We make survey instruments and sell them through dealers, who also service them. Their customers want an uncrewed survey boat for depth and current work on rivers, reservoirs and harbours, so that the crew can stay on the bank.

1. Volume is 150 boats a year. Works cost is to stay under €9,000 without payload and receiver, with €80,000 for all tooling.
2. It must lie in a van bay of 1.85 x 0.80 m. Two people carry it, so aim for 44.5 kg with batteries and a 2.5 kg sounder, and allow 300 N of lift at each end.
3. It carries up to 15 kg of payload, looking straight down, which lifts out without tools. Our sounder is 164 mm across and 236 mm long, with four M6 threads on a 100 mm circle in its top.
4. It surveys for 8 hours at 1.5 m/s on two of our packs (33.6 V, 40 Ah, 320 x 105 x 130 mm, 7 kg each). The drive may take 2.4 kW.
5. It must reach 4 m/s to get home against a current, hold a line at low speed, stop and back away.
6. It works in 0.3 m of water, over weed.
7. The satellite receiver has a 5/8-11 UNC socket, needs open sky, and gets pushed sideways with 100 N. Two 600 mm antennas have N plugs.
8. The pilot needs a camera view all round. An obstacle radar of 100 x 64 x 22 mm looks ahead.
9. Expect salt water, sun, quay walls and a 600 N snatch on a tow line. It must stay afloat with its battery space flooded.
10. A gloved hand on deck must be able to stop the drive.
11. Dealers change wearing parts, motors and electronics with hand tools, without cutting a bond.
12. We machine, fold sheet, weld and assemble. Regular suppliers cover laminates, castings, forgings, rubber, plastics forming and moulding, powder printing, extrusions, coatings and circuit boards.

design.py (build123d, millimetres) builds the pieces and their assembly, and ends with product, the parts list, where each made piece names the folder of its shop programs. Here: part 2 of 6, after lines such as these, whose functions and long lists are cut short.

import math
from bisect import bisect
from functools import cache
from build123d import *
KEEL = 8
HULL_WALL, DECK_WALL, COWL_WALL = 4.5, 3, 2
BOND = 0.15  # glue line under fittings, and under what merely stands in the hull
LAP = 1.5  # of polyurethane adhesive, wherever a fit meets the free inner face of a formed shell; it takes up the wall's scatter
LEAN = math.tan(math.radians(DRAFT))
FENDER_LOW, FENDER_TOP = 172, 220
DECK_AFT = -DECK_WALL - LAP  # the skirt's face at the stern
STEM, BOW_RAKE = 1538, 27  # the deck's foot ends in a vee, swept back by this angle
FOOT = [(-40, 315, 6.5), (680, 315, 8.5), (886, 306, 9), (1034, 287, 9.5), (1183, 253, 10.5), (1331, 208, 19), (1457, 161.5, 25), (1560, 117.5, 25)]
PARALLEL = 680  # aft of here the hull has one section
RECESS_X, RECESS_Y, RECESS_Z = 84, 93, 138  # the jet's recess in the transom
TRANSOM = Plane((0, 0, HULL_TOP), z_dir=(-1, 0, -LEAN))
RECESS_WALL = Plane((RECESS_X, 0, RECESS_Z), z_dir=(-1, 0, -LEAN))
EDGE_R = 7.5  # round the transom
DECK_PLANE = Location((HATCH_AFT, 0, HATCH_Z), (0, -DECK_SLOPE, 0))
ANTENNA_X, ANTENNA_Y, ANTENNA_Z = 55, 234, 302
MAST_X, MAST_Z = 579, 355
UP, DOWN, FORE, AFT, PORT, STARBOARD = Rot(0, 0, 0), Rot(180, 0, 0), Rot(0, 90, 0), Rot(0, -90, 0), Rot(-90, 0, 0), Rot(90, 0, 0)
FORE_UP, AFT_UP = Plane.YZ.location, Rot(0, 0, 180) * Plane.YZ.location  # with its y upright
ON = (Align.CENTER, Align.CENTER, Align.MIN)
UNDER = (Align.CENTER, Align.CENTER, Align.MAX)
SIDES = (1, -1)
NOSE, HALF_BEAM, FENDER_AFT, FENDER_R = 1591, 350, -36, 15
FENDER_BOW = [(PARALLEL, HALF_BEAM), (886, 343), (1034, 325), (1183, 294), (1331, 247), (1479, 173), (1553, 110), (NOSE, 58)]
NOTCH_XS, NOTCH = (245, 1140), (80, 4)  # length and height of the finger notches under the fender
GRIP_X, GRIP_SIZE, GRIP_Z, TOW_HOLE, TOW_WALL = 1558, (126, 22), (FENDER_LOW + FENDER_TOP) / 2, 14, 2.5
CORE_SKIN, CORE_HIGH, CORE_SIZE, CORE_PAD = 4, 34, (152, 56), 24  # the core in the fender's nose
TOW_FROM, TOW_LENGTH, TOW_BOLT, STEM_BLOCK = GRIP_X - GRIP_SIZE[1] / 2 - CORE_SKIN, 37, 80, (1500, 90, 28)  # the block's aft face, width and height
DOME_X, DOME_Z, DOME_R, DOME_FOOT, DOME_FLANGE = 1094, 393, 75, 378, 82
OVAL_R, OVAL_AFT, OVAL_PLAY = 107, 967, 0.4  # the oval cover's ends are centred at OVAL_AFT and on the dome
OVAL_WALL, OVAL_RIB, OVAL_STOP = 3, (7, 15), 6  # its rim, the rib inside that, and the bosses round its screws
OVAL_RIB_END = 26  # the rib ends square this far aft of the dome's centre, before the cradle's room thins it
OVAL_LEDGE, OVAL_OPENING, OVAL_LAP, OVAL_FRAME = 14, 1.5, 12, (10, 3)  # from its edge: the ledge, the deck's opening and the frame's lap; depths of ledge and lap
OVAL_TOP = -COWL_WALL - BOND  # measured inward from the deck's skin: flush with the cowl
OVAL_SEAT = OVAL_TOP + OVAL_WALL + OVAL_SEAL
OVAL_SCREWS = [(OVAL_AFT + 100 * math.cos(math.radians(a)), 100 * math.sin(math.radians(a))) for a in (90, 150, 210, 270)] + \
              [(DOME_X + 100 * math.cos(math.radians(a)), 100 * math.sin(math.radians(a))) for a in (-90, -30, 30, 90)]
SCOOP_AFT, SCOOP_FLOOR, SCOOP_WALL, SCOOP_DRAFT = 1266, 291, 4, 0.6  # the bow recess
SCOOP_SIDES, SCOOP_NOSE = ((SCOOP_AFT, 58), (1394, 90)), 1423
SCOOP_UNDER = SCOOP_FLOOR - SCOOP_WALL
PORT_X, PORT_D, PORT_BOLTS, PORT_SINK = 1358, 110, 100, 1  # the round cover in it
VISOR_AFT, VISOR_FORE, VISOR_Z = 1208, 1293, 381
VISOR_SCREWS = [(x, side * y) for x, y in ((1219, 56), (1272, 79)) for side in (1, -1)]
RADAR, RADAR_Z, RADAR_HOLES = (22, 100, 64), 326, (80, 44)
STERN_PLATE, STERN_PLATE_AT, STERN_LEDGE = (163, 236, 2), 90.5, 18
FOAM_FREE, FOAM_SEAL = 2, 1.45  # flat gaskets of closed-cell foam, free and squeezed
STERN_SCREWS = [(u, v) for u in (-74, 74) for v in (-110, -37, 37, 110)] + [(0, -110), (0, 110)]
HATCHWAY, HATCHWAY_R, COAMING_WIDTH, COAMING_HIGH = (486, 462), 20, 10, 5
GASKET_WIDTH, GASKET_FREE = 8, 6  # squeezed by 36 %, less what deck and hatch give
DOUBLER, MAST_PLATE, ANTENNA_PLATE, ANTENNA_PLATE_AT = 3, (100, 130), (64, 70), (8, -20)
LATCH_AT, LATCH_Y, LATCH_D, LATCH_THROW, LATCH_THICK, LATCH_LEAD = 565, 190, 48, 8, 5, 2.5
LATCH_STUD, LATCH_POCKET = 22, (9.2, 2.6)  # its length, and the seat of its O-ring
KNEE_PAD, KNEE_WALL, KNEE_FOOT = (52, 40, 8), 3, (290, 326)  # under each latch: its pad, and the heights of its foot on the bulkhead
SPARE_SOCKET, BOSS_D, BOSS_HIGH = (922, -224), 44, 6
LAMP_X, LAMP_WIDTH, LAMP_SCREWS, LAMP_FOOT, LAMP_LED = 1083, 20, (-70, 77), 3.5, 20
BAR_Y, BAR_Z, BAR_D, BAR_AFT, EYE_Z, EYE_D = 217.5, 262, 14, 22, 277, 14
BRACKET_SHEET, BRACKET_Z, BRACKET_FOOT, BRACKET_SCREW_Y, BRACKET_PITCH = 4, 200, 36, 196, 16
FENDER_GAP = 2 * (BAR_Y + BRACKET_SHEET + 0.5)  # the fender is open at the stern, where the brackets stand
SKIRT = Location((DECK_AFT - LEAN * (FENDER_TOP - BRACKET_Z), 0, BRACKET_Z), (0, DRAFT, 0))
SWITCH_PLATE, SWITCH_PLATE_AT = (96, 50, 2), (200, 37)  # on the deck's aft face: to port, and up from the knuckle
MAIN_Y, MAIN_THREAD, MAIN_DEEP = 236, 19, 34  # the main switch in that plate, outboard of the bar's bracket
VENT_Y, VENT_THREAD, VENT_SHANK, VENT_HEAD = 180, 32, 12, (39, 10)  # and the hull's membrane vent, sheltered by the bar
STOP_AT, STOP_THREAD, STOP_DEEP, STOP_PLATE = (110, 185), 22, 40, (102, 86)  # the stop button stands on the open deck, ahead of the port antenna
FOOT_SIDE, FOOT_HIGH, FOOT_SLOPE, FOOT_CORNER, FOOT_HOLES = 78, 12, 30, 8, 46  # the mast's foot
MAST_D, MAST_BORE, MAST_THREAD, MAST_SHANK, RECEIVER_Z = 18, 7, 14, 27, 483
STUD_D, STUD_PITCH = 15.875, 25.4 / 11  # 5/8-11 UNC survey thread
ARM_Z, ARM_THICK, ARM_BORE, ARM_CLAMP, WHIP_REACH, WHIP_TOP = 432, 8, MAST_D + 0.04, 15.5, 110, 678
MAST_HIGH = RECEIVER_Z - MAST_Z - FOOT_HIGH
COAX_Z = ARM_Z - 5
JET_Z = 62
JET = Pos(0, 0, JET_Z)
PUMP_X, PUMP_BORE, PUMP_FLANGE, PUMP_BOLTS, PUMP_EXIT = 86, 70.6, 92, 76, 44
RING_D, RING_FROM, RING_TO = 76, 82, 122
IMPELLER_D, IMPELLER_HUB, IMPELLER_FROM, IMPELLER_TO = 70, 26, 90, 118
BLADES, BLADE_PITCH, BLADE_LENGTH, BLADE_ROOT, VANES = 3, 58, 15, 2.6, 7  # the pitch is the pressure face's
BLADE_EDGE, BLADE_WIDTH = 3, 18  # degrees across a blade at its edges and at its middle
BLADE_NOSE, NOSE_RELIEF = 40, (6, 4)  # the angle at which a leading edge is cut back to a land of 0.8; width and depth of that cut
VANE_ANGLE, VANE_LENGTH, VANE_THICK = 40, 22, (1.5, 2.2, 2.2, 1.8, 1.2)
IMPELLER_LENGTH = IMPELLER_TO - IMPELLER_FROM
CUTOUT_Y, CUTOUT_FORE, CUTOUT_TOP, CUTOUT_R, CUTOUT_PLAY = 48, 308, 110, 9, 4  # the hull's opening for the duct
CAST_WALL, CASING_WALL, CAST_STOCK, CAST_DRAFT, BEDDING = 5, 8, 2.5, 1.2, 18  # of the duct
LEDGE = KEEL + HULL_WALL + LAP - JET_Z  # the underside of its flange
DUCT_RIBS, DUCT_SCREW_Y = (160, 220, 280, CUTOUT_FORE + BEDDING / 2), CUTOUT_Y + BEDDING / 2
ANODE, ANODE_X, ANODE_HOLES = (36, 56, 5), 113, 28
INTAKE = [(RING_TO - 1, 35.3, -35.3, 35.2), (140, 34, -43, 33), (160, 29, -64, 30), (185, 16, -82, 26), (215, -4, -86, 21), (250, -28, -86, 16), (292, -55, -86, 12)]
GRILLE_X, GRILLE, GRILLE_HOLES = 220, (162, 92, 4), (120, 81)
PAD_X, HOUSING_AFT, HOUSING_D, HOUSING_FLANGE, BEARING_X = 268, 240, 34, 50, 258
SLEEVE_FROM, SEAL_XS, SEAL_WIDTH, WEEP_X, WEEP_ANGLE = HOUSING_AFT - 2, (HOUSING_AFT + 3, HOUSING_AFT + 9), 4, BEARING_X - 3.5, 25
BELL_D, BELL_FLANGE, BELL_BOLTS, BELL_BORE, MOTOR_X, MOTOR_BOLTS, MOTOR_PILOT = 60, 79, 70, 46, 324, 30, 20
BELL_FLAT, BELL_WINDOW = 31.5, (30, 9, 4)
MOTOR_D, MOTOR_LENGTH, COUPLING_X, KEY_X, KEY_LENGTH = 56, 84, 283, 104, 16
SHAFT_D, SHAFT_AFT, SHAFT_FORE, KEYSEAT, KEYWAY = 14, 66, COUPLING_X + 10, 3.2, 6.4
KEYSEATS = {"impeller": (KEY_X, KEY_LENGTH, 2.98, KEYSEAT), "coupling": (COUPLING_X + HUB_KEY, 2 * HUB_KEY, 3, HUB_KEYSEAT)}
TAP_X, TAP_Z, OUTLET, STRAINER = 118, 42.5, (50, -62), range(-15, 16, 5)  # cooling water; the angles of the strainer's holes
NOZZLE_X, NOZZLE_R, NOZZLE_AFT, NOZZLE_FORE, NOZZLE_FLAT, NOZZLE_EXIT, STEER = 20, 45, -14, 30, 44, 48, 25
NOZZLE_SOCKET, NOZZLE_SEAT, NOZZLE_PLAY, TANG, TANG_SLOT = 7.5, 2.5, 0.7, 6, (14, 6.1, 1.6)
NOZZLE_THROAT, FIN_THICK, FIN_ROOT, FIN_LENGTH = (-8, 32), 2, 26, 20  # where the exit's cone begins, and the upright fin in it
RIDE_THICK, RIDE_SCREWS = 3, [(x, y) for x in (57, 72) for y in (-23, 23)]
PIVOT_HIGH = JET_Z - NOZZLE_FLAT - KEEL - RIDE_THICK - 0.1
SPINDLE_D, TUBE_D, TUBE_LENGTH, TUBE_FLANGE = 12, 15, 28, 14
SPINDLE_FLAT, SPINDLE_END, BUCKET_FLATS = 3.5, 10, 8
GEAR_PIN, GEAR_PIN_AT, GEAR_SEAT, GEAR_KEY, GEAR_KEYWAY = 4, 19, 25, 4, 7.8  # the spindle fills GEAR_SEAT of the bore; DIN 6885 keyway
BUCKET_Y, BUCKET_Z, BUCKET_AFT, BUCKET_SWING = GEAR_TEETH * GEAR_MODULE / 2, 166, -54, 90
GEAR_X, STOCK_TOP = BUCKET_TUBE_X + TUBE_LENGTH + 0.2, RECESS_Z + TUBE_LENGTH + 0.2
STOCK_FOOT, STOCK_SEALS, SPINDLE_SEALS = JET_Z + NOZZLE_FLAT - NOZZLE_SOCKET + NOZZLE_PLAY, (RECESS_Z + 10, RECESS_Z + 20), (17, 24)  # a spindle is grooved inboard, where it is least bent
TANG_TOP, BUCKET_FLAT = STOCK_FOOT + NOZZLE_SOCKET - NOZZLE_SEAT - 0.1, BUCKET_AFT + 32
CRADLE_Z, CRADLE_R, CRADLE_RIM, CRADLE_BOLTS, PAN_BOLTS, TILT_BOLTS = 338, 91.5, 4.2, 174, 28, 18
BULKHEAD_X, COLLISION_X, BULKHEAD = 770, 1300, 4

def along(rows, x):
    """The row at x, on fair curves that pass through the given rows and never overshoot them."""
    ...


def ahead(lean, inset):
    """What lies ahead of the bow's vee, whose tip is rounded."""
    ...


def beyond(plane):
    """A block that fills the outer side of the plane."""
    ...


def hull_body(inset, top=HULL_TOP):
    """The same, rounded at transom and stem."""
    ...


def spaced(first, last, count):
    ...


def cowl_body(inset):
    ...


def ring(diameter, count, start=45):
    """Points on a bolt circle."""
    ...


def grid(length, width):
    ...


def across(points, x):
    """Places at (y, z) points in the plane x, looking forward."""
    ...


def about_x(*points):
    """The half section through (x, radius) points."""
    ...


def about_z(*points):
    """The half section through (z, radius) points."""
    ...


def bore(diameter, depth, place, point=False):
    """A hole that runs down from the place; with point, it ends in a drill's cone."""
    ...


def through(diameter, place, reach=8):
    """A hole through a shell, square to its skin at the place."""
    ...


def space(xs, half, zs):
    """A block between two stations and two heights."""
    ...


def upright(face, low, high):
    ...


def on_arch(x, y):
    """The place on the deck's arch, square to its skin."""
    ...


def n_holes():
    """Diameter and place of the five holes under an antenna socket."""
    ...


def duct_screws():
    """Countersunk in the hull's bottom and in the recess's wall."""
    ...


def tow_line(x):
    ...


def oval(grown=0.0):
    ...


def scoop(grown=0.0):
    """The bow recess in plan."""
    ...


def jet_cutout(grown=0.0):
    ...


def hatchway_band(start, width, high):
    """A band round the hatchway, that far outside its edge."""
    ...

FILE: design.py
def make_oval_cover():
    """Carries the dome and the camera, and lifts off with them. A deep rib keeps its rim down between the screws, and a boss at each screw sets the tape's squeeze."""
    centre, (width, depth), under = Pos(DOME_X, 0, DOME_FOOT), OVAL_RIB, OVAL_TOP + OVAL_WALL
    with BuildSketch() as pocket:
        add(oval(CRADLE_R - OVAL_R - width))
        with Locations((DOME_X, 0)):
            Circle(CRADLE_R - 1, mode=Mode.SUBTRACT)
    with BuildPart() as cover:
        add((cowl_body(OVAL_TOP) & upright(oval(), 330, 420)).cut(cowl_body(under).moved(Pos(0, 0, -depth))))
        add(cowl_body(under) & upright(oval_band(CRADLE_R - OVAL_R, OVAL_LAP), 330, 420), mode=Mode.SUBTRACT)
        add(cowl_body(-BOND) & upright(pocket.face(), 330, 420), mode=Mode.SUBTRACT)
        with Locations([on_arch(*p) * Pos(0, 0, -OVAL_SEAT) for p in OVAL_SCREWS]):
            Cylinder(OVAL_STOP / 2, OVAL_SEAT, align=ON)
        with Locations(centre):
            Cylinder(CRADLE_R + 1, depth, align=UNDER, mode=Mode.SUBTRACT)
            Box(OVAL_RIB_END, 2 * (CRADLE_R + 2), depth, align=(Align.MAX, Align.CENTER, Align.MAX), mode=Mode.SUBTRACT)
            Cylinder(DOME_R + 0.4, 40, align=ON, mode=Mode.SUBTRACT)
        with BuildSketch(Plane(centre)):  # O-ring groove
            Circle(79.7)
            Circle(77, mode=Mode.SUBTRACT)
        extrude(amount=1.5, mode=Mode.SUBTRACT)
        add([*(bore(4, 5.5, centre * Pos(x, y) * DOWN) for x, y in ring(CRADLE_BOLTS, 6, 30)), *(through(3.4, on_arch(*p)) for p in OVAL_SCREWS)], mode=Mode.SUBTRACT)
    return cover.part


def oval_band(inner, outer):
    """A strip along the oval cover's edge, between two distances from it."""
    return Face(oval(outer).outer_wire(), [oval(inner).outer_wire()])


def make_oval_frame():
    """Bonded under the deck round the camera opening: a stiff ledge for the cover's tape, with blind inserts for its screws"""
    top = DECK_WALL + BOND
    with BuildPart() as frame_:
        add(cowl_body(top) & upright(oval_band(-OVAL_LEDGE, OVAL_LAP), 330, 420))
        add(cowl_body(OVAL_SEAT).moved(Pos(0, 0, -OVAL_FRAME[0])), mode=Mode.SUBTRACT)
        add(cowl_body(top).moved(Pos(0, 0, -OVAL_FRAME[1])).cut(upright(oval(OVAL_FRAME[1]), 250, 420)), mode=Mode.SUBTRACT)
        add(upright(oval(OVAL_OPENING), 330, 420).cut(cowl_body(OVAL_SEAT)), mode=Mode.SUBTRACT)
        add([bore(4, 8.5, on_arch(*p) * Pos(0, 0, 1 - OVAL_SEAT)) for p in OVAL_SCREWS], mode=Mode.SUBTRACT)
    return frame_.part


def make_visor():
    """Hood over the radar."""
    (x0, y0), _ = SCOOP_SIDES
    with BuildPart() as hood:
        for x, z, half in ((VISOR_AFT - 2, VISOR_Z + 4, 40), (VISOR_FORE + 1, VISOR_Z, 68)):
            with BuildSketch(Plane.YZ.offset(x)) as section:
                Polygon((-half, z), (-half - 18, z - 50), (half + 18, z - 50), (half, z), align=None)
                fillet(section.vertices().group_by(Axis.Y)[-1], 6)
        loft()
    with BuildSketch() as plan:
        Polygon((VISOR_AFT, -62), (VISOR_FORE - 16, -90), (VISOR_FORE, -78), (VISOR_FORE, 78), (VISOR_FORE - 16, 90), (VISOR_AFT, 62), align=None)
        fillet(plan.vertices(), 6)
    with BuildPart() as visor:
        add(cowl_body(-2 * COWL_WALL - 2 * BOND) & upright(plan.face(), 330, 400))
        add(hood.part & upright(plan.face(), 330, 400))
        add([cowl_body(-COWL_WALL - 2 * BOND), upright(scoop(), 320, VISOR_Z - 2.5)], mode=Mode.SUBTRACT)
        add([through(3.4, on_arch(*p)) for p in VISOR_SCREWS], mode=Mode.SUBTRACT)
        add([bore(6.5, 20, on_arch(*p) * Pos(0, 0, 2 * COWL_WALL + 20)) for p in VISOR_SCREWS], mode=Mode.SUBTRACT)
    return visor.part


def radar_holes():
    """For the radar's four screws and its socket, from the outer face of the recess's aft wall."""
    outer = Location((SCOOP_AFT - SCOOP_WALL, 0, SCOOP_UNDER), (0, SCOOP_DRAFT, 0))
    return [(4.5 if y else 12, outer * Pos(0, y, RADAR_Z + z - SCOOP_UNDER) * AFT) for y, z in [*grid(*RADAR_HOLES), (0, 0)]]


def scoop_moulding():
    seat = Pos(PORT_X, 0, SCOOP_FLOOR - PORT_SINK)
    with BuildPart() as room:
        extrude(scoop().moved(Pos(0, 0, SCOOP_FLOOR)), amount=110, taper=-SCOOP_DRAFT)
        fillet(room.edges().group_by(Axis.Z)[0], 1.5)
    with BuildPart() as liner:
        extrude(scoop(SCOOP_WALL).moved(Pos(0, 0, SCOOP_UNDER)), amount=110, taper=SCOOP_DRAFT)
        add(room.part, mode=Mode.SUBTRACT)
        add(cowl_body(0), mode=Mode.INTERSECT)
        with Locations([seat * Pos(x, y, -1) for x, y in ring(PORT_BOLTS, 4)]):
            Cone(3.8, 4, 6, align=UNDER)
        add([bore(PORT_D + 0.6, PORT_SINK, seat * DOWN), through(PORT_D - 30, seat, 10)], mode=Mode.SUBTRACT)
        with BuildSketch(Plane(seat)):  # O-ring groove
            Circle(45.2)
            Circle(42.5, mode=Mode.SUBTRACT)
        extrude(amount=-1.5, mode=Mode.SUBTRACT)
        add([bore(4, 5, seat * Pos(x, y)) for x, y in ring(PORT_BOLTS, 4)], mode=Mode.SUBTRACT)
    return liner.part


def make_scoop():
    """The bow recess, bonded into the deck: the radar looks out of it, and its floor opens into the collision space."""
    with BuildPart() as liner:
        add(scoop_moulding())
        add([through(*hole) for hole in radar_holes()], mode=Mode.SUBTRACT)
    return liner.part


def make_round_cover():
    with BuildPart() as cover:
        with BuildSketch():
            Circle(PORT_D / 2)
            with Locations(ring(PORT_BOLTS, 4)):
                Circle(1.7, mode=Mode.SUBTRACT)
        extrude(amount=2)
    return cover.part


def make_stern_plate():
    with BuildPart() as plate:
        with BuildSketch():
            RectangleRounded(*STERN_PLATE[:2], 5)
            with Locations(STERN_SCREWS):
                Circle(1.7, mode=Mode.SUBTRACT)
        extrude(amount=STERN_PLATE[2])
    return plate.part


def make_stern_gasket():
    length, width, _ = STERN_PLATE
    with BuildPart() as gasket:
        with BuildSketch():
            RectangleRounded(length, width, 5)
            RectangleRounded(length - 2 * STERN_LEDGE + 4, width - 2 * STERN_LEDGE + 4, 10, mode=Mode.SUBTRACT)
            with Locations(STERN_SCREWS):
                Circle(1.7, mode=Mode.SUBTRACT)
        extrude(amount=FOAM_FREE)
    return gasket.part


def make_radar_gasket():
    """Shuts the holes in the recess's wall behind the radar"""
    with BuildPart() as gasket:
        with BuildSketch():
            RectangleRounded(*RADAR[1:], 5)
            RectangleRounded(RADAR_HOLES[0] - 20, RADAR_HOLES[1] - 4, 5, mode=Mode.SUBTRACT)
            with Locations(grid(*RADAR_HOLES)):
                Circle(2.25, mode=Mode.SUBTRACT)
        extrude(amount=FOAM_FREE)
    return gasket.part


def make_lens_gasket():
    """Lies under a side light, and shuts the hole for its lead"""
    with BuildPart() as gasket:
        with BuildSketch():
            with Locations((1, 0)):
                Rectangle(164, LAMP_WIDTH)
            with Locations([(u, 0) for u in LAMP_SCREWS]):
                Circle(1.7, mode=Mode.SUBTRACT)
            with Locations((LAMP_LED, 0)):
                Circle(5, mode=Mode.SUBTRACT)
        extrude(amount=FOAM_FREE)
    return gasket.part


def make_hatch_gasket():
    """Closed-cell EPDM sponge, 20 kPa as squeezed: 300 N in all, 75 N on each latch"""
    return hatchway_band((COAMING_WIDTH - GASKET_WIDTH) / 2, GASKET_WIDTH, GASKET_FREE)


def deck_foot(grown):
    """The deck's foot in plan, grown by a little."""
    rake = math.radians(BOW_RAKE)
    port = [(x, along(FOOT, x)[0] + grown * math.hypot(1, along(FOOT, x + 1)[0] - along(FOOT, x)[0])) for x in spaced(PARALLEL, 1500, 22)]
    with BuildSketch() as foot:
        with BuildLine():
            Spline(port)
            Spline([(x, -y) for x, y in port])
            Polyline(port[0], (DECK_AFT - grown, port[0][1]), (DECK_AFT - grown, -port[0][1]), (PARALLEL, -port[0][1]))
            Polyline(port[-1], (1600, 0), (port[-1][0], -port[-1][1]))
        make_face()
        tip = STEM + grown / math.cos(rake)
        Polygon((tip, 0), (tip - 400 * math.tan(rake), 400), (-50, 400), (-50, -400), (tip - 400 * math.tan(rake), -400), align=None, mode=Mode.INTERSECT)
        fillet(foot.vertices().group_by(Axis.X)[0], EDGE_R - 1 + grown)
        fillet(foot.vertices().sort_by(Axis.X)[-1], 20 + grown)
    return foot.face()


@cache
def fender_core():
    """The room inside the fender, with the skirt's draft."""
    return Solid.make_loft([deck_foot(BOND + LEAN * (FENDER_TOP - z)).outer_wire().moved(Pos(0, 0, z)) for z in (FENDER_LOW - 2, FENDER_TOP + 2)])


def fender_plan():
    with BuildSketch() as plan:
        with BuildLine():
            for side in SIDES:
                Spline([(x, side * y) for x, y in FENDER_BOW], tangents=[(1, 0), (0.55, -0.83 * side)])
            Polyline(FENDER_BOW[0], (FENDER_AFT, HALF_BEAM), (FENDER_AFT, -HALF_BEAM), (PARALLEL, -HALF_BEAM))
            Line(FENDER_BOW[-1], (NOSE, -FENDER_BOW[-1][1]))
        make_face()
        fillet([v for v in plan.vertices() if abs(v.X - PARALLEL) > 1], 26)
    return plan.face()


def core_blank():
    """A ring round the grip. Its back follows the deck's vee under a skin of foam, and bears on the stem with a round pad."""
    with BuildPart() as core:
        with BuildSketch(Plane.XY.offset(GRIP_Z)):
            with Locations((GRIP_X, 0)):
                SlotOverall(*CORE_SIZE, rotation=90)
                SlotOverall(GRIP_SIZE[0] + 2 * CORE_SKIN, GRIP_SIZE[1] + 2 * CORE_SKIN, rotation=90, mode=Mode.SUBTRACT)
        extrude(amount=CORE_HIGH / 2, both=True)
        chamfer([e for e in core.edges() if abs((e @ 0.5).Z - GRIP_Z) > CORE_HIGH / 2 - 1], 3)
        add(fender_core().moved(Pos(CORE_SKIN, 0, 0)), mode=Mode.SUBTRACT)
        add(bore(CORE_PAD, 20, tow_line(TOW_FROM)))
    return core.part


def make_grip_core():
    """Moulded into the fender's nose. The tow pin carries its front bar, and clamps its pad to the stem"""
    with BuildPart() as core:
        add(core_blank())
        add([fender_core(), bore(TOW_HOLE + 0.3, NOSE - TOW_FROM, tow_line(NOSE)), through(9, tow_line(TOW_FROM), 12)], mode=Mode.SUBTRACT)
    return core.part


def make_fender():
    """One moulding from stern bracket to stern bracket, with four finger notches, a grip in its nose and a hole for the tow pin."""
    with BuildPart() as fender:
        extrude(fender_plan().moved(Pos(0, 0, FENDER_LOW)), amount=FENDER_TOP - FENDER_LOW, dir=(0, 0, 1))
        fillet([e for e in fender.edges() if abs((e @ 0.5).Z - GRIP_Z) > 1], FENDER_R)
        add(core_blank(), mode=Mode.SUBTRACT)
        add(fender_core(), mode=Mode.SUBTRACT)
        with Locations((0, 0, GRIP_Z)):
            Box(100, FENDER_GAP, 60, mode=Mode.SUBTRACT)
        with BuildSketch(Plane.XY.offset(GRIP_Z)):
            with Locations((GRIP_X, 0)):
                SlotOverall(*GRIP_SIZE, rotation=90)
        extrude(amount=30, both=True, taper=-2, mode=Mode.SUBTRACT)
        with BuildSketch(Plane.XZ):
            with Locations([(x, FENDER_LOW) for x in NOTCH_XS]):
                Trapezoid(NOTCH[0] + 4 * NOTCH[1], 2 * NOTCH[1], 27)
        extrude(amount=HALF_BEAM, both=True, mode=Mode.SUBTRACT)
        add(bore(TOW_HOLE + 0.3, NOSE + 1 - TOW_FROM, tow_line(NOSE + 1)), mode=Mode.SUBTRACT)
    return fender.part


def make_tow_pin():
    """Crosses the grip; the tow line is tied round it, and a bolt runs through it into the stem block."""
    return sleeve(TOW_HOLE - 2 * TOW_WALL, TOW_HOLE, TOW_LENGTH)


def make_stem_block():
    """Bonded inside the stem; spreads the pull of the tow pin's bolt"""
    aft, width, high = STEM_BLOCK
    with BuildPart() as block:
        with Locations((aft, 0, GRIP_Z + 2)):
            Box(STEM - aft, width, high, align=(Align.MIN, Align.CENTER, Align.CENTER))
        add([ahead(-LEAN, DECK_WALL + LAP + HULL_WALL + BOND), through(8.4, tow_line(aft), 40), bore(9, 13, tow_line(aft) * DOWN)], mode=Mode.SUBTRACT)
    return block.part


# ---- Deck fittings ----
def make_lens():
    """Side light: the profile is cut from tinted sheet, and the lamp is potted in from below."""
    with BuildPart() as lens:
        with BuildSketch(Plane.XZ) as profile:
            Polygon((-81, 0), (83, 0), (83, LAMP_FOOT), (72, LAMP_FOOT), (55, 16), (-10, 16), (-56, LAMP_FOOT), (-81, LAMP_FOOT), align=None)
            fillet(profile.vertices().group_by(Axis.Y)[-1], 18)
        extrude(amount=LAMP_WIDTH / 2, both=True)
        add([bore(10.1, 10, Pos(LAMP_LED, 0) * DOWN, True), *(through(3.4, Pos(u, 0)) for u in LAMP_SCREWS)], mode=Mode.SUBTRACT)
    return lens.part


def make_socket_boss():
    with BuildPart() as boss:
        revolve(about_z((0, 0), (0, BOSS_D / 2), (1, BOSS_D / 2), (BOSS_HIGH, 17), (BOSS_HIGH, 0)), Axis.Z)
        add([through(*hole) for hole in n_holes()], mode=Mode.SUBTRACT)
    return boss.part


def make_switch_plate():
    """On the deck's aft face; it backs the main switch and the vent."""
    with BuildPart() as plate:
        with BuildSketch():
            RectangleRounded(*SWITCH_PLATE[:2], 3)
            for d, y in ((MAIN_THREAD, MAIN_Y), (VENT_THREAD, VENT_Y)):
                with Locations((SWITCH_PLATE_AT[0] - y, 0)):
                    Circle(d / 2 + 0.15, mode=Mode.SUBTRACT)
        extrude(amount=SWITCH_PLATE[2])
    return plate.part


def make_port_bracket():
    """Bent from sheet: a foot on the transom, and an upright with the bar's screw and a towing eye."""
    t, low, high = BRACKET_SHEET, -24, 17
    with BuildPart() as bracket:
        with BuildSketch(Plane.XY.offset(low)) as bend:
            Polygon((0, t), (-2 * t - 1, t), (-2 * t - 1, 0), (-t, 0), (-t, t - BRACKET_FOOT), (0, t - BRACKET_FOOT), align=None)
            fillet(bend.vertices().sort_by_distance((0, t))[0], 2 * t)
            fillet(bend.vertices().sort_by_distance((-t, 0))[0], t)
        extrude(amount=high - low)
        with BuildSketch(Plane.XZ):
            with Locations((-BAR_AFT, low)):
                Rectangle(26, EYE_Z - BRACKET_Z - low, align=(Align.CENTER, Align.MIN))
            with Locations((-BAR_AFT, EYE_Z - BRACKET_Z)):
                Circle(13)
                Circle(EYE_D / 2, mode=Mode.SUBTRACT)
            with Locations((-BAR_AFT, BAR_Z - BRACKET_Z)):
                Circle(2.75, mode=Mode.SUBTRACT)
        extrude(amount=-t)
        add([through(5.5, Pos(0, BRACKET_SCREW_Y - BAR_Y, end * BRACKET_PITCH / 2) * AFT) for end in SIDES], mode=Mode.SUBTRACT)
    return bracket.part


def make_starboard_bracket():
    return mirror(make_port_bracket(), Plane.XZ)


def make_stern_bar():
    with BuildPart() as bar:
        Cylinder(BAR_D / 2, 2 * BAR_Y)
        add([bore(5, 15, end * Pos(0, 0, BAR_Y), True) for end in (UP, DOWN)], mode=Mode.SUBTRACT)
    return bar.part


def make_backing_block():
    """Bonded inside the transom; takes a bracket's screws"""
    with BuildPart() as block:
        Box(23, 40, 30, align=(Align.MIN, Align.CENTER, Align.CENTER))
        fillet(block.edges().filter_by(Axis.X), 4)
        add(beyond(TRANSOM.offset(-HULL_WALL - BOND)).moved(SKIRT.inverse()), mode=Mode.SUBTRACT)
        add([through(6, Pos(10, 0, end * BRACKET_PITCH / 2) * AFT, 14) for end in SIDES], mode=Mode.SUBTRACT)
    return block.part


def make_latch_knee():
    """Bonded under the deck and to the bulkhead. Its pad spans the latch's stud and heel, and its cheeks take the hatch's lift into the bulkhead"""
    (length, width, thick), (low, high), back = KNEE_PAD, KNEE_FOOT, BULKHEAD_X + BULKHEAD + LAP
    seat = DECK_PLANE * Pos(LATCH_AT, 0, -DECK_WALL - BOND)
    aft, fore = (seat * Pos(u, 0, 1 - thick) for u in (-length / 4, 3 * length / 4))
    with BuildPart() as knee:
        with BuildSketch(Plane(seat)):
            with Locations((length / 4, 0)):
                Rectangle(length, width)
        extrude(amount=-thick)
        for side in SIDES:
            with BuildSketch(Plane.XZ.offset(side * width / 2)):
                Polygon((back, high), (back, low), (back + 2 * KNEE_WALL, low), *((p.position.X, p.position.Z) for p in (fore, aft)), align=None)
            extrude(amount=-side * KNEE_WALL)
        add(space((back, back + KNEE_WALL), width / 2, KNEE_FOOT))
        add([through(6.3, seat, thick + 1), bore(*LATCH_POCKET, seat)], mode=Mode.SUBTRACT)
    return knee.part


def knee_adhesive():
    return space((BULKHEAD_X + BULKHEAD, BULKHEAD_X + BULKHEAD + LAP), KNEE_PAD[1] / 2, KNEE_FOOT)


def make_mast_foot():
    with BuildPart() as foot:
        with BuildSketch():
            RectangleRounded(FOOT_SIDE, FOOT_SIDE, FOOT_CORNER)
        extrude(amount=1)
        extrude(foot.faces().sort_by(Axis.Z)[-1], amount=FOOT_HIGH - 1, taper=FOOT_SLOPE)
        add([through(MAST_THREAD, Pos(), 20), *(bore(4, 10, Pos(x, y) * DOWN, True) for x, y in grid(FOOT_HOLES, FOOT_HOLES))], mode=Mode.SUBTRACT)
    return foot.part


def make_mast_plate():
    """Spreads the mast's leverage under the hatch"""
    with BuildPart() as plate:
        with BuildSketch():
            RectangleRounded(*MAST_PLATE, 15)
            Circle(MAST_THREAD / 2 + 0.25, mode=Mode.SUBTRACT)
            with Locations(grid(FOOT_HOLES, FOOT_HOLES)):
                Circle(2.25, mode=Mode.SUBTRACT)
        extrude(amount=DOUBLER)
    return plate.part


def make_antenna_plate():
    """Spreads the starboard antenna's leverage under the deck"""
    with BuildPart() as plate:
        with BuildSketch():
            with Locations(ANTENNA_PLATE_AT):
                RectangleRounded(*ANTENNA_PLATE, 8)
        extrude(amount=DOUBLER)
        add([through(*hole) for hole in n_holes()], mode=Mode.SUBTRACT)
    return plate.part


def make_stop_plate():
    """Does the same for the port antenna, and takes the blow on the stop button"""
    (x, y), (length, width) = ANTENNA_PLATE_AT, ANTENNA_PLATE
    with BuildPart() as plate:
        with BuildSketch():
            with Locations((x - length / 2, y + width / 2)):
                RectangleRounded(*STOP_PLATE, 8, align=(Align.MIN, Align.MAX))
            with Locations((STOP_AT[0] - ANTENNA_X, STOP_AT[1] - ANTENNA_Y)):
                Circle(STOP_THREAD / 2 + 0.15, mode=Mode.SUBTRACT)
        extrude(amount=DOUBLER)
        add([through(*hole) for hole in n_holes()], mode=Mode.SUBTRACT)
    return plate.part


def make_mast():
    """M14 x 1.5 below, through foot and hatch to a lock nut; the receiver's 5/8-11 UNC stud above, and a bore that passes the M5 plug of its lead."""
    r, m, s, top = MAST_D / 2, MAST_THREAD / 2, STUD_D / 2, MAST_HIGH
    with BuildPart() as mast:
        revolve(about_z((-MAST_SHANK, MAST_BORE / 2), (-MAST_SHANK, m - 1), (1 - MAST_SHANK, m), (-2.65, m), (-2.65, m - 1.1), (0, m - 1.1), (0, r), (top - 16, r), (top - 3, 15), (top, 15),
                        (top, s - 1.6), (top + 4.15, s - 1.6), (top + 4.15, s), (top + 14.5, s), (top + 16, s - 1.5), (top + 16, MAST_BORE / 2)), Axis.Z)
        add(bore(5, r + 1, Pos(-r - 1, 0, COAX_Z - MAST_Z - FOOT_HIGH) * AFT), mode=Mode.SUBTRACT)
    return mast.part


def whip_arm_outline():
    with BuildSketch() as plan:
        Polygon((22, -11), (22, 11), (10, 11), (0, 14), (-WHIP_REACH - 9, 9), (-WHIP_REACH - 9, -9), (0, -14), (10, -11), align=None)
        fillet(plan.vertices().group_by(Axis.X)[0], 8)
        fillet([v for v in plan.vertices() if -1 < v.X < 11], 12)
        fillet(plan.vertices().group_by(Axis.X)[-1], 2)
    return plan.face()


def make_whip_arm():
    """Slides up the mast from below; a screw across the slit draws it shut."""
    with BuildPart() as arm:
        with BuildSketch():
            add(whip_arm_outline())
            Circle(ARM_BORE / 2, mode=Mode.SUBTRACT)
            with Locations((-WHIP_REACH, 0)):
                Circle(3, mode=Mode.SUBTRACT)
            with Locations((-WHIP_REACH / 2 - 3, 0)):
                SlotOverall(66, 11, mode=Mode.SUBTRACT)
            with Locations((16, 0)):
                Rectangle(16, 2, mode=Mode.SUBTRACT)
        extrude(amount=ARM_THICK)
        across_slit = Pos(ARM_CLAMP, 0, ARM_THICK / 2)
        add([bore(4.5, 13, across_slit * STARBOARD), bore(4, 13, across_slit * PORT)], mode=Mode.SUBTRACT)
    return arm.part


# ---- Waterjet ----
def intake():
    """The water's way from the grille to the wear ring."""
    wires = []
    for x in spaced(INTAKE[0][0], INTAKE[-1][0], 12):
        roof, floor, r = along(INTAKE, x)
        with BuildSketch(Plane.YZ.offset(x)) as section:
            with Locations((0, (roof + floor) / 2)):
                RectangleRounded(PUMP_BORE, roof - floor, r)
        wires.append(section.sketch.wire())
    return Solid.make_loft(wires)


def duct_body():
    """The wall round pump and intake: ridged for draft, and drawn in under the pump."""
    wires = []
    for x in [PUMP_X + 6, 104, 116, *spaced(RING_TO + 4, INTAKE[-1][0], 12)]:
        roof, floor, r = along(INTAKE, max(x, INTAKE[0][0]))
        wall = along([(0, CASING_WALL), (RING_TO + 4, CASING_WALL), (RING_TO + 30, CAST_WALL), (300, CAST_WALL)], x)[0]
        half, top, knee = PUMP_BORE / 2 + wall, roof + wall, floor + r - 19
        port = [(half, top), (half, knee), (half - 15, knee - 27), (half - 15, -140)]
        with BuildSketch(Plane.YZ.offset(x)) as section:
            Polygon(*port[::-1], (0, top + 1.5), *((-y, z) for y, z in port), align=None)
            fillet([v for v in section.vertices() if abs(v.Y - top) < 0.01], min(r + wall, half - 2))
        wires.append(section.sketch.wire())
    return Solid.make_loft(wires)


def web(half, *points):
    """A plate or rib across the casting's parting plane, with draft both ways; the (x, z) points are those of its ends."""
    with BuildPart() as plate:
        with BuildSketch(Plane.XZ):
            Polygon(*points, align=None)
            offset(amount=half * math.tan(math.radians(CAST_DRAFT)), kind=Kind.INTERSECTION)
        extrude(amount=half, both=True, taper=CAST_DRAFT)
    return plate.part


@cache
def duct_casting():
    """The outside as cast, parted on the centre plane, with stock on the sole, the pump's face and the bell's pad."""
    sole, top, aft, pad = KEEL - JET_Z - CAST_STOCK, LEDGE + CAST_WALL, PUMP_X - CAST_STOCK, PAD_X + CAST_STOCK
    back, head, nose, half, bolt = PUMP_X + 13, CUTOUT_TOP + BEDDING - JET_Z, CUTOUT_FORE + BEDDING, CUTOUT_Y + BEDDING, PUMP_BOLTS / 2
    with BuildPart() as casting:
        add(duct_body())
        split(bisect_by=Plane.XY.offset(top - 3))
        add(web(half, (aft, sole), (nose, sole), (nose, top), (back + 8, top), (back + 7, 5 - bolt), (back, 10 - bolt),
                (back, bolt - 10), (back + 6, bolt - 5), (back + 6, bolt + 5), (back, bolt + 10), (back, head), (aft, head)))  # ribbed behind the stator's screws
        add(web(7, (back - 4, 36), (TAP_X + 12, 36), (TAP_X + 7, TAP_Z + 8), (back - 4, TAP_Z + 8)))
        add(web(BELL_FLANGE / 2 - 5, (PAD_X - 11, top - 3), (pad, top - 3), (pad, 32), (PAD_X - 11, 32)))
        add(web(9, (HOUSING_AFT - 5, -15), (PAD_X - 5, -36), (PAD_X - 5, -15)))
        for x in DUCT_RIBS:  # over the screws of flange and grille
            add(web(half - 2 if x < CUTOUT_FORE else 32, (x - 8, top - 3), (x + 8, top - 3), (x + 4, top + 8), (x - 4, top + 8)))
        revolve(about_x((175, 0), (176, 12), (HOUSING_AFT - 14, 13), (HOUSING_AFT - 5, HOUSING_D / 2 + 5), (PAD_X - 5, HOUSING_D / 2 + 5), (PAD_X - 5, 0)), Axis.X)
    return casting.part


def duct_plugs():
    """What stands in the hull's opening: in plan, and seen from astern."""
    plan = jet_cutout(-0.3).moved(Pos(-CUTOUT_PLAY, 0, 0))
    with BuildSketch() as astern:
        with Locations((0, CUTOUT_TOP - 0.3 - JET_Z)):
            RectangleRounded(2 * CUTOUT_Y - 0.6, 150, CUTOUT_R, align=(Align.CENTER, Align.MAX))
    return plan, FORE_UP * astern.face()


def grille_seat():
    with BuildSketch() as seat:
        with Locations((GRILLE_X, 0)):
            RectangleRounded(GRILLE[0] + 0.6, GRILLE[1] + 0.6, 8)
    return seat.face()


def anode_seat():
    with BuildSketch() as seat:
        with Locations((ANODE_X, 0)):
            RectangleRounded(ANODE[0] + 1, ANODE[1] + 1, 6.5)
    return seat.face()


def weep_hole():
    """Through the duct's boss, from the room between seals and bearings into the bilge."""
    return Pos(WEEP_X, 0, 0) * Rot(-90 - WEEP_ANGLE, 0, 0) * Pos(0, 0, HOUSING_D / 2 + 6)


def duct_bedding():
    """An unbroken bed under the flange, round the corner and up the recess's wall. The duct is set with its sole flush with the keel, and screwed home when this has cured"""
    plan, astern = duct_plugs()
    with BuildPart() as bed:
        add(hull_body(HULL_WALL) & space((RECESS_X, CUTOUT_FORE + BEDDING), CUTOUT_Y + BEDDING, (KEEL, CUTOUT_TOP + BEDDING)))
        add([beyond(Plane.XY.offset(JET_Z + LEDGE)).cut(beyond(RECESS_WALL.offset(-HULL_WALL - LAP))), upright(plan, 0, JET_Z),
             Solid.extrude(astern.moved(JET * Pos(RECESS_X, 0, 0)), (15, 0, 0)), *(through(4.5, p) for p in duct_screws())], mode=Mode.SUBTRACT)
    return bed.part

def make_duct():
    """Intake, pump casing and bearing boss in one casting, bedded on the hull's bottom and on the recess's wall, and screwed through both"""
    keel = KEEL - JET_Z
    plan, astern = duct_plugs()
    with BuildPart() as duct:
        add(duct_casting())
        add(intake(), mode=Mode.SUBTRACT)
        add(beyond(Plane((0, 0, LEDGE), z_dir=(0, 0, -1))).cut(upright(plan, keel, LEDGE)), mode=Mode.SUBTRACT)
        add(beyond(RECESS_WALL.offset(-HULL_WALL - LAP)).moved(JET.inverse()).cut(Solid.extrude(astern.moved(Pos(PUMP_X, 0, 0)), (20, 0, 0))), mode=Mode.SUBTRACT)
        add([upright(grille_seat(), keel, keel + GRILLE[2]), upright(anode_seat(), keel, keel + ANODE[2])], mode=Mode.SUBTRACT)
        with Locations((PAD_X, 0, -BELL_FLAT - 1)):
            Box(20, 100, 100, align=(Align.MIN, Align.CENTER, Align.MIN), mode=Mode.SUBTRACT)
        revolve(about_x((PUMP_X, 0), (PUMP_X, RING_D / 2 + 0.65), (PUMP_X + 0.6, RING_D / 2 + 0.05), (RING_TO, RING_D / 2 + 0.05), (RING_TO, SHAFT_D / 2 + 1), (HOUSING_AFT - 0.3, SHAFT_D / 2 + 1),
                        (HOUSING_AFT - 0.3, HOUSING_D / 2 + 0.03), (PAD_X - 1, HOUSING_D / 2 + 0.03), (PAD_X, HOUSING_D / 2 + 1.03), (PAD_X, 0)), Axis.X, mode=Mode.SUBTRACT)
        add([*(bore(5, 11, p, True) for p in [*(p * DOWN for p in across(grid(PUMP_BOLTS, PUMP_BOLTS), PUMP_X)), *across(ring(BELL_BOLTS, 4), PAD_X)]),
             *(bore(4, 9, Pos(GRILLE_X + x, y, keel + GRILLE[2]) * DOWN, True) for x, y in grid(*GRILLE_HOLES)),
             *(bore(4, 8, Pos(ANODE_X, side * ANODE_HOLES / 2, keel + ANODE[2]) * DOWN, True) for side in SIDES),
             *(bore(4, HULL_WALL + LAP + 8.5, JET.inverse() * p, True) for p in duct_screws()), bore(3, 9, weep_hole())], mode=Mode.SUBTRACT)
        add([bore(3, TAP_X - PUMP_X, Pos(PUMP_X, 0, TAP_Z) * AFT), bore(6, 9.5, Pos(TAP_X, 0, TAP_Z + 9), True)], mode=Mode.SUBTRACT)  # cooling water
    return duct.part


def make_grille():
    with BuildPart() as grille:
        with BuildSketch():
            RectangleRounded(*GRILLE[:2], 8)
            with GridLocations(0, 12, 1, 6):
                SlotOverall(GRILLE[0] - 16, 8, mode=Mode.SUBTRACT)
        extrude(amount=-GRILLE[2])
        with Locations(grid(*GRILLE_HOLES)):
            CounterSinkHole(2.25, 4.5, counter_sink_angle=90)
    return grille.part


def make_wear_ring():
    r, inner = RING_D / 2, PUMP_BORE / 2
    with BuildPart() as wear:
        revolve(about_x((RING_FROM, inner), (RING_FROM, r - 0.5), (RING_FROM + 0.5, r), (RING_TO - 0.5, r), (RING_TO, r - 0.5), (RING_TO, inner)), Axis.X)
    return wear.part


def blade_face(z):
    """The angle of a blade's pressure face at the height z: a true screw."""
    return 360 * z / BLADE_PITCH + BLADE_EDGE / 2


def blade_back(z):
    """The angle of its back, which arches from edge to edge."""
    return blade_face(z) - BLADE_WIDTH + (BLADE_WIDTH - BLADE_EDGE) * (2 * z / BLADE_LENGTH) ** 2


def impeller_section(z):
    """Hub and blades at the height z."""
    r, half = IMPELLER_D / 2 + 2, math.radians(blade_face(z) - blade_back(z)) / 2
    with BuildSketch() as section:
        Circle(IMPELLER_HUB / 2)
        with PolarLocations(0, BLADES):
            Polygon((0, 0), (r * math.cos(half), -r * math.sin(half)), (r * math.cos(half), r * math.sin(half)), align=None)
        fillet([v for v in section.vertices() if abs(math.hypot(v.X, v.Y) - IMPELLER_HUB / 2) < 0.01], BLADE_ROOT)
    return section.face().moved(Pos(0, 0, z) * Rot(0, 0, (blade_face(z) + blade_back(z)) / 2))


def impeller_blank():
    """The half section as turned."""
    hub, tip, end, blade = IMPELLER_HUB / 2 - 0.3, IMPELLER_D / 2, IMPELLER_LENGTH / 2, BLADE_LENGTH / 2
    return about_z((-end, 5.5), (-end, hub - 1), (-end + 1, hub), (-blade, hub), (-blade, tip), (blade, tip), (blade, hub), (end - 1, hub), (end, hub - 1), (end, 5.5), (end - 0.5, 5), (-end + 0.5, 5))


def nose_line():
    """The ends of the cut along a leading edge that lies on x; it stops just short of the hub."""
    r = NOSE_RELIEF[0] / 2
    return [(IMPELLER_D / 2 + r + 2, r), (IMPELLER_HUB / 2 + r, r)]


def make_impeller():
    """Three blades of ogival section, with a blunt leading edge. They don't overlap, so that each side is milled from its own end"""
    with BuildPart() as impeller:
        loft([impeller_section(z) for z in spaced(-BLADE_LENGTH / 2, BLADE_LENGTH / 2, 11)])
        Cylinder(IMPELLER_D / 2, IMPELLER_LENGTH, mode=Mode.INTERSECT)
        with BuildSketch(Plane.XY.offset(BLADE_LENGTH / 2 - NOSE_RELIEF[1])):
            with PolarLocations(0, BLADES, BLADE_NOSE):
                SlotArc(Edge.make_line(*nose_line()), NOSE_RELIEF[0])
        extrude(amount=BLADE_LENGTH, mode=Mode.SUBTRACT)
        Cylinder(IMPELLER_HUB / 2 - 0.3, IMPELLER_LENGTH)
        chamfer([impeller.edges().sort_by(Axis.Z)[k] for k in (0, -1)], 1)
        Cylinder(5, IMPELLER_LENGTH, mode=Mode.SUBTRACT)
        chamfer([impeller.edges().group_by(Axis.Z)[k].sort_by(SortBy.RADIUS)[0] for k in (0, -1)], 0.5)
        Box(KEYWAY, 3, IMPELLER_LENGTH, align=(Align.MIN, Align.CENTER, Align.CENTER), mode=Mode.SUBTRACT)  # DIN 6885 keyway
    return impeller.part


def make_shaft():
    """Tail journal, M8, the impeller's seat, the h6 seat of the seal sleeve and of two 6000 bearings, M10 x 1 and the coupling's seat.
    The nut clamps sleeve and rings to the shoulder; with it off, the shaft is drawn out astern"""
    a, b, r = IMPELLER_FROM, BEARING_X, SHAFT_D / 2
    with BuildPart() as shaft:
        revolve(about_x((SHAFT_AFT, 0), (SHAFT_AFT, 2.5), (SHAFT_AFT + 0.5, 2.98), (a - 12, 2.98), (a - 11, 4), (a - 1.65, 4), (a - 1.65, 3.1), (a + 0.5, 3.1), (a + 0.5, 4.5), (a + 1, 4.99),
                        (IMPELLER_TO, 4.99), (IMPELLER_TO, r - 0.5), (IMPELLER_TO + 0.5, r), (SLEEVE_FROM - 0.5, r), (SLEEVE_FROM, r - 0.5),
                        (SLEEVE_FROM, 4.995), (b + 15, 4.995), (b + 15, 4.25), (b + 16.6, 4.25), (b + 16.6, 4.995),
                        (b + 23, 4.995), (b + 24, 3.99), (SHAFT_FORE - 0.5, 3.99), (SHAFT_FORE, 3.5), (SHAFT_FORE, 0)), Axis.X)
        for x, length, width, floor in KEYSEATS.values():
            with BuildSketch(Plane.XY.offset(floor)):
                with Locations((x, 0)):
                    SlotOverall(length, width)
            extrude(amount=4, mode=Mode.SUBTRACT)
    return shaft.part


def make_seal_sleeve():
    """The lip seals' land: of the shaft's own steel, for salt water, plunge-ground and hard-chromed, with a lead-in for the lips; retaining compound seals its bore"""
    r, end = SHAFT_D / 2, BEARING_X - SLEEVE_FROM
    with BuildPart() as land:
        revolve(about_z((0, 5.4), (0, r - 0.3), (0.3, r), (end - 2, r), (end, r - 0.7), (end, 5.4), (end - 0.4, 5.02), (0.4, 5.02)), Axis.Z)
    return land.part


def vane():
    """Cambered: it meets the swirl at its own angle, and lets the water go along the axis."""
    r, last = PUMP_BORE / 2, len(VANE_THICK) - 1
    sweep = math.degrees(VANE_LENGTH * math.tan(math.radians(VANE_ANGLE)) / 2 / math.hypot(r, IMPELLER_HUB / 2) * math.sqrt(2))
    with BuildPart() as blade:
        for k, thick in enumerate(VANE_THICK):
            with BuildSketch(Plane.YZ.offset(PUMP_X - 1 - VANE_LENGTH * k / last)):
                with PolarLocations(r / 2 + 4, 1, start_angle=sweep * (0.4 - (1 - k / last) ** 2) - 90):
                    Rectangle(r - 4, thick)
        loft()
    return blade.part


def make_stator():
    """Seven vanes, the fixed nozzle, and the tail cone, whose bush is bonded in line with the shaft"""
    r, out, end = PUMP_BORE / 2, PUMP_EXIT / 2, NOZZLE_X + 2
    with BuildPart() as core:
        with Locations([Rot(360 * k / VANES, 0, 0) for k in range(VANES)]):
            add(vane())
        revolve(about_x((40, 0), (40, 1), (56, 8), (70, IMPELLER_HUB / 2 - 0.3), (IMPELLER_FROM - 2, IMPELLER_HUB / 2 - 0.3), (IMPELLER_FROM - 2, 0)), Axis.X)
        add(Solid.revolve(about_x((RING_FROM - 0.5, r - 0.5), (RING_FROM - 0.5, r + 4), (PUMP_X, r + 4), (PUMP_X, r - 0.5)), 360, Axis.X), mode=Mode.SUBTRACT)
    with BuildPart() as stator:
        revolve(about_x((end, 0), (end, out + 2.5), (34, out + 2.5), (64, r + 3.5), (PUMP_X, r + 3.5), (PUMP_X, 0)), Axis.X)
        with BuildSketch(Plane.YZ.offset(PUMP_X)):
            RectangleRounded(PUMP_FLANGE, PUMP_FLANGE, 8)
        extrude(amount=-8)
        with Locations((PUMP_X, 0, KEEL + RIDE_THICK - JET_Z)):
            Box(35, 60, 26, align=(Align.MAX, Align.CENTER, Align.MIN))
        revolve(about_x((end, 0), (end, out), (33, out), (66, r), (RING_FROM, r), (RING_FROM, RING_D / 2 + 0.15), (PUMP_X, RING_D / 2 + 0.15), (PUMP_X, 0)), Axis.X, mode=Mode.SUBTRACT)
        add(core.part)
        revolve(about_x((SHAFT_AFT - 2, 0), (SHAFT_AFT - 2, 3.3), (SHAFT_AFT + 0.5, 3.3), (SHAFT_AFT + 0.5, 4.15), (SHAFT_AFT + 10.5, 4.15), (SHAFT_AFT + 10.5, 9.5), (IMPELLER_FROM, 9.5), (IMPELLER_FROM, 0)), Axis.X, mode=Mode.SUBTRACT)
        add([*(through(5.5, p, 10) for p in across(grid(PUMP_BOLTS, PUMP_BOLTS), PUMP_X)), *(bore(5, 10, Pos(x, y, KEEL + RIDE_THICK - JET_Z) * DOWN) for x, y in RIDE_SCREWS)], mode=Mode.SUBTRACT)
        # Cooling water is tapped behind the impeller, through a strainer that the stream sweeps; its holes are half as wide as any passage after them
        with BuildSketch(Plane.YZ.offset(PUMP_X)):
            with BuildLine(mode=Mode.PRIVATE):
                gallery = CenterArc((0, 0), TAP_Z - 0.5, 90 + STRAINER[0], STRAINER[-1] - STRAINER[0])
            SlotArc(gallery, 4)  # gathers the holes, and faces the duct's drilling
        extrude(amount=-6.8, mode=Mode.SUBTRACT)
        add([bore(1.5, TAP_Z - r + 1, Rot(turn, 0, 0) * Pos(PUMP_X - 5.8, 0, TAP_Z - 0.5)) for turn in STRAINER], mode=Mode.SUBTRACT)
    return stator.part


def make_ride_plate():
    """Closes the recess from below and carries the nozzle's lower pivot."""
    with BuildPart() as plate:
        with BuildSketch() as plan:
            with Locations((5, 0)):
                Rectangle(PUMP_X - 5.3, 2 * RECESS_Y - 4, align=(Align.MIN, Align.CENTER))
            fillet(plan.vertices().group_by(Axis.X)[-1], 15)
            fillet(plan.vertices().group_by(Axis.X)[0], 3)
        extrude(amount=-RIDE_THICK)
        with Locations([(NOZZLE_X, 0), *RIDE_SCREWS]):
            CounterSinkHole(2.25, 4.5, counter_sink_angle=90)
    return plate.part


def housing_blank():
    a, r, f, b, seat = HOUSING_AFT, HOUSING_D / 2, HOUSING_FLANGE / 2, BEARING_X, 12.995  # 26 M7
    grooves = [p for x, width, deep in ((a + 6, 2.65, 1.4), (WEEP_X - 2, 4.15, 1.5)) for p in ((x, r), (x, r - deep), (x + width, r - deep), (x + width, r))]
    with BuildPart() as housing:
        revolve(about_x((a, 7.5), (a, r - 0.5), (a + 1.5, r), *grooves, (PAD_X, r), (PAD_X, f - 0.02), (PAD_X + 5.5, f - 0.02), (PAD_X + 6, f - 0.5),
                        (PAD_X + 6, r), (b + 20, r), (b + 20, 13.5), (b + 19.5, seat), (b + 17.3, seat), (b + 17.3, 13.6), (b + 16, 13.6), (b + 16, seat), (b, seat), (b, 11.3), (b - 1, 11),
                        (SEAL_XS[0], 11), (SEAL_XS[0], 7.5)), Axis.X)
    return housing.part


def housing_weeps():
    return [Pos(WEEP_X, 0, 0) * Rot(turn, 0, 0) * Pos(0, 0, HOUSING_D / 2) for turn in range(0, 360, 90)]


def make_bearing_housing():
    """Two lip seals with grease between them, a room that weeps what passes them, and two 6000 bearings behind a circlip"""
    with BuildPart() as housing:
        add(housing_blank())
        add([bore(2.5, 8, p) for p in housing_weeps()], mode=Mode.SUBTRACT)
    return housing.part


def make_motor_bell():
    """Centres the motor on the bearing housing and clamps that to the duct; the window reaches the coupling"""
    a, r, f, seat = PAD_X + 0.1, BELL_D / 2, BELL_FLANGE / 2, HOUSING_FLANGE / 2
    with BuildPart() as bell:
        revolve(about_x((a, seat + 0.5), (a, f - 0.5), (a + 0.5, f), (PAD_X + 7.5, f), (PAD_X + 8, f - 0.5), (PAD_X + 8, r), (MOTOR_X - 1, r), (MOTOR_X, r - 1), (MOTOR_X, MOTOR_PILOT / 2 + 0.02),
                        (MOTOR_X - 6, MOTOR_PILOT / 2 + 0.02), (MOTOR_X - 6, BELL_BORE / 2), (PAD_X + 6, BELL_BORE / 2), (PAD_X + 6, seat), (a + 0.5, seat)), Axis.X)
        with BuildSketch():
            with Locations((COUPLING_X + 15, 0)):
                RectangleRounded(*BELL_WINDOW)
        extrude(amount=r, mode=Mode.SUBTRACT)
        split(bisect_by=Plane.XY.offset(-BELL_FLAT))
        add([*(through(5.5, p) for p in across(ring(BELL_BOLTS, 4), PAD_X + 4)), *(through(4.5, p) for p in across(ring(MOTOR_BOLTS, 4), MOTOR_X))], mode=Mode.SUBTRACT)
    return bell.part


def make_nozzle():
    """The steering ball, about its own centre: the stock's tang sits in its top and the pivot in its bottom. With the ride plate off it drops clear of the stock."""
    aft, fore = NOZZLE_AFT - NOZZLE_X, NOZZLE_FORE - NOZZLE_X
    with BuildPart() as nozzle:
        with BuildSketch():
            with BuildLine():
                ball = ThreePointArc((aft, math.sqrt(NOZZLE_R**2 - aft**2)), (0, NOZZLE_R), (fore, math.sqrt(NOZZLE_R**2 - fore**2)))
                Polyline(ball @ 1, (fore, 41), (4, NOZZLE_THROAT[1]), NOZZLE_THROAT, (aft, NOZZLE_EXIT / 2), ball @ 0)
            make_face()
        revolve(axis=Axis.X)
        for end in (UP, DOWN):
            add([beyond(Plane(end * Pos(0, 0, NOZZLE_FLAT))), bore(SPINDLE_D, NOZZLE_SEAT if end is UP else NOZZLE_SOCKET, end * Pos(0, 0, NOZZLE_FLAT))], mode=Mode.SUBTRACT)
        with BuildSketch(Plane.XY.offset(NOZZLE_FLAT)):
            RectangleRounded(*TANG_SLOT)
        extrude(amount=-NOZZLE_SOCKET, mode=Mode.SUBTRACT)
        with BuildSketch(Plane.YZ.offset(aft)):
            SlotCenterToCenter(2 * FIN_ROOT, FIN_THICK + 0.1, rotation=90)
        extrude(amount=FIN_LENGTH, mode=Mode.SUBTRACT)
    return nozzle.part


def make_nozzle_fin():
    """Stands upright in two grooves of the exit; the jet presses its flanks into the cone."""
    (x, r), aft = NOZZLE_THROAT, NOZZLE_AFT - NOZZLE_X
    slope = (r - NOZZLE_EXIT / 2) / (x - aft)
    upper = [(aft, FIN_ROOT), (aft + (FIN_ROOT + 0.1 - NOZZLE_EXIT / 2) / slope, FIN_ROOT), (aft + FIN_LENGTH, NOZZLE_EXIT / 2 - 0.1 + slope * FIN_LENGTH)]
    with BuildPart() as fin:
        with BuildSketch():
            Polygon(*((u, -v) for u, v in upper), *upper[::-1], align=None)
        extrude(amount=FIN_THICK / 2, both=True)
    return fin.part


def make_pivot():
    r, top = SPINDLE_D / 2 - 0.1, PIVOT_HIGH + NOZZLE_SOCKET - 0.9
    with BuildPart() as pivot:
        revolve(about_z((0, 2), (0, 8), (PIVOT_HIGH, 8), (PIVOT_HIGH, r), (top - 0.5, r), (top, r - 0.5), (top, 2)), Axis.Z)
    return pivot.part


# ---- Steering and reversing gear ----
def make_spindle_tube():
    """Bearing tube through the hull, for the stock and for each bucket's spindle."""
    r, bore_r = TUBE_D / 2, SPINDLE_D / 2
    with BuildPart() as tube:
        revolve(about_z((-TUBE_FLANGE, bore_r + 0.5), (-TUBE_FLANGE, 10), (-TUBE_FLANGE + 1, 11), (0, 11), (0, r), (TUBE_LENGTH - 0.5, r), (TUBE_LENGTH, r - 0.5),
                        (TUBE_LENGTH, bore_r + 0.5), (TUBE_LENGTH - 0.5, bore_r), (-TUBE_FLANGE + 0.5, bore_r)), Axis.Z)
    return tube.part


def spindle(start, shoulder, seals, stub=0):
    """Half section of a spindle with two O-ring grooves; a stub is 8 mm thick, for the servo's coupler."""
    r, root, end = SPINDLE_D / 2 - 0.025, SPINDLE_D / 2 - 1.2, shoulder + stub
    grooves = [p for x in seals for p in ((x - 1, r), (x - 1, root), (x + 1, root), (x + 1, r))]
    tip = [(shoulder, 3.99), (end - 0.5, 3.99), (end, 3.5)] if stub else []
    return about_x((start, 0), (start, r - 0.5), (start + 0.5, r), *grooves, (shoulder - 0.5, r), (shoulder, r - 0.5), *tip, (end, 0))


def make_stock():
    """The steering stock; its x is the boat's z"""
    with BuildPart() as stock:
        revolve(spindle(STOCK_FOOT, STOCK_TOP, STOCK_SEALS, SPINDLE_END), Axis.X)
        with Locations((STOCK_TOP + 1, 0, SPINDLE_FLAT)):
            Box(20, 12, 4, align=(Align.MIN, Align.CENTER, Align.MIN), mode=Mode.SUBTRACT)
        with Locations([Pos(TANG_TOP, 0, 0) * end * Pos(0, 0, TANG / 2) for end in (UP, DOWN)]):
            Box(20, 12, 4, align=(Align.MAX, Align.CENTER, Align.MIN), mode=Mode.SUBTRACT)
    return stock.part


def bucket_flats(grown=0.0):
    """What the two flats for a bucket take off its spindle."""
    return [space((BUCKET_AFT - 1, BUCKET_FLAT), SPINDLE_D, (BUCKET_FLATS / 2 + grown, SPINDLE_D)).moved(end) for end in (UP, DOWN)]


def make_bucket_spindle():
    """The gear's cross pin turns it, and holds it in the hull against the pull of the bucket."""
    with BuildPart() as shaft:
        revolve(spindle(BUCKET_AFT + 0.3, GEAR_X + GEAR_SEAT, SPINDLE_SEALS), Axis.X)
        add([*bucket_flats(), through(GEAR_PIN, Pos(GEAR_X + GEAR_PIN_AT, 0, 0)), bore(4, 14, Pos(BUCKET_AFT + 0.3, 0, 0) * AFT, True)], mode=Mode.SUBTRACT)
    return shaft.part
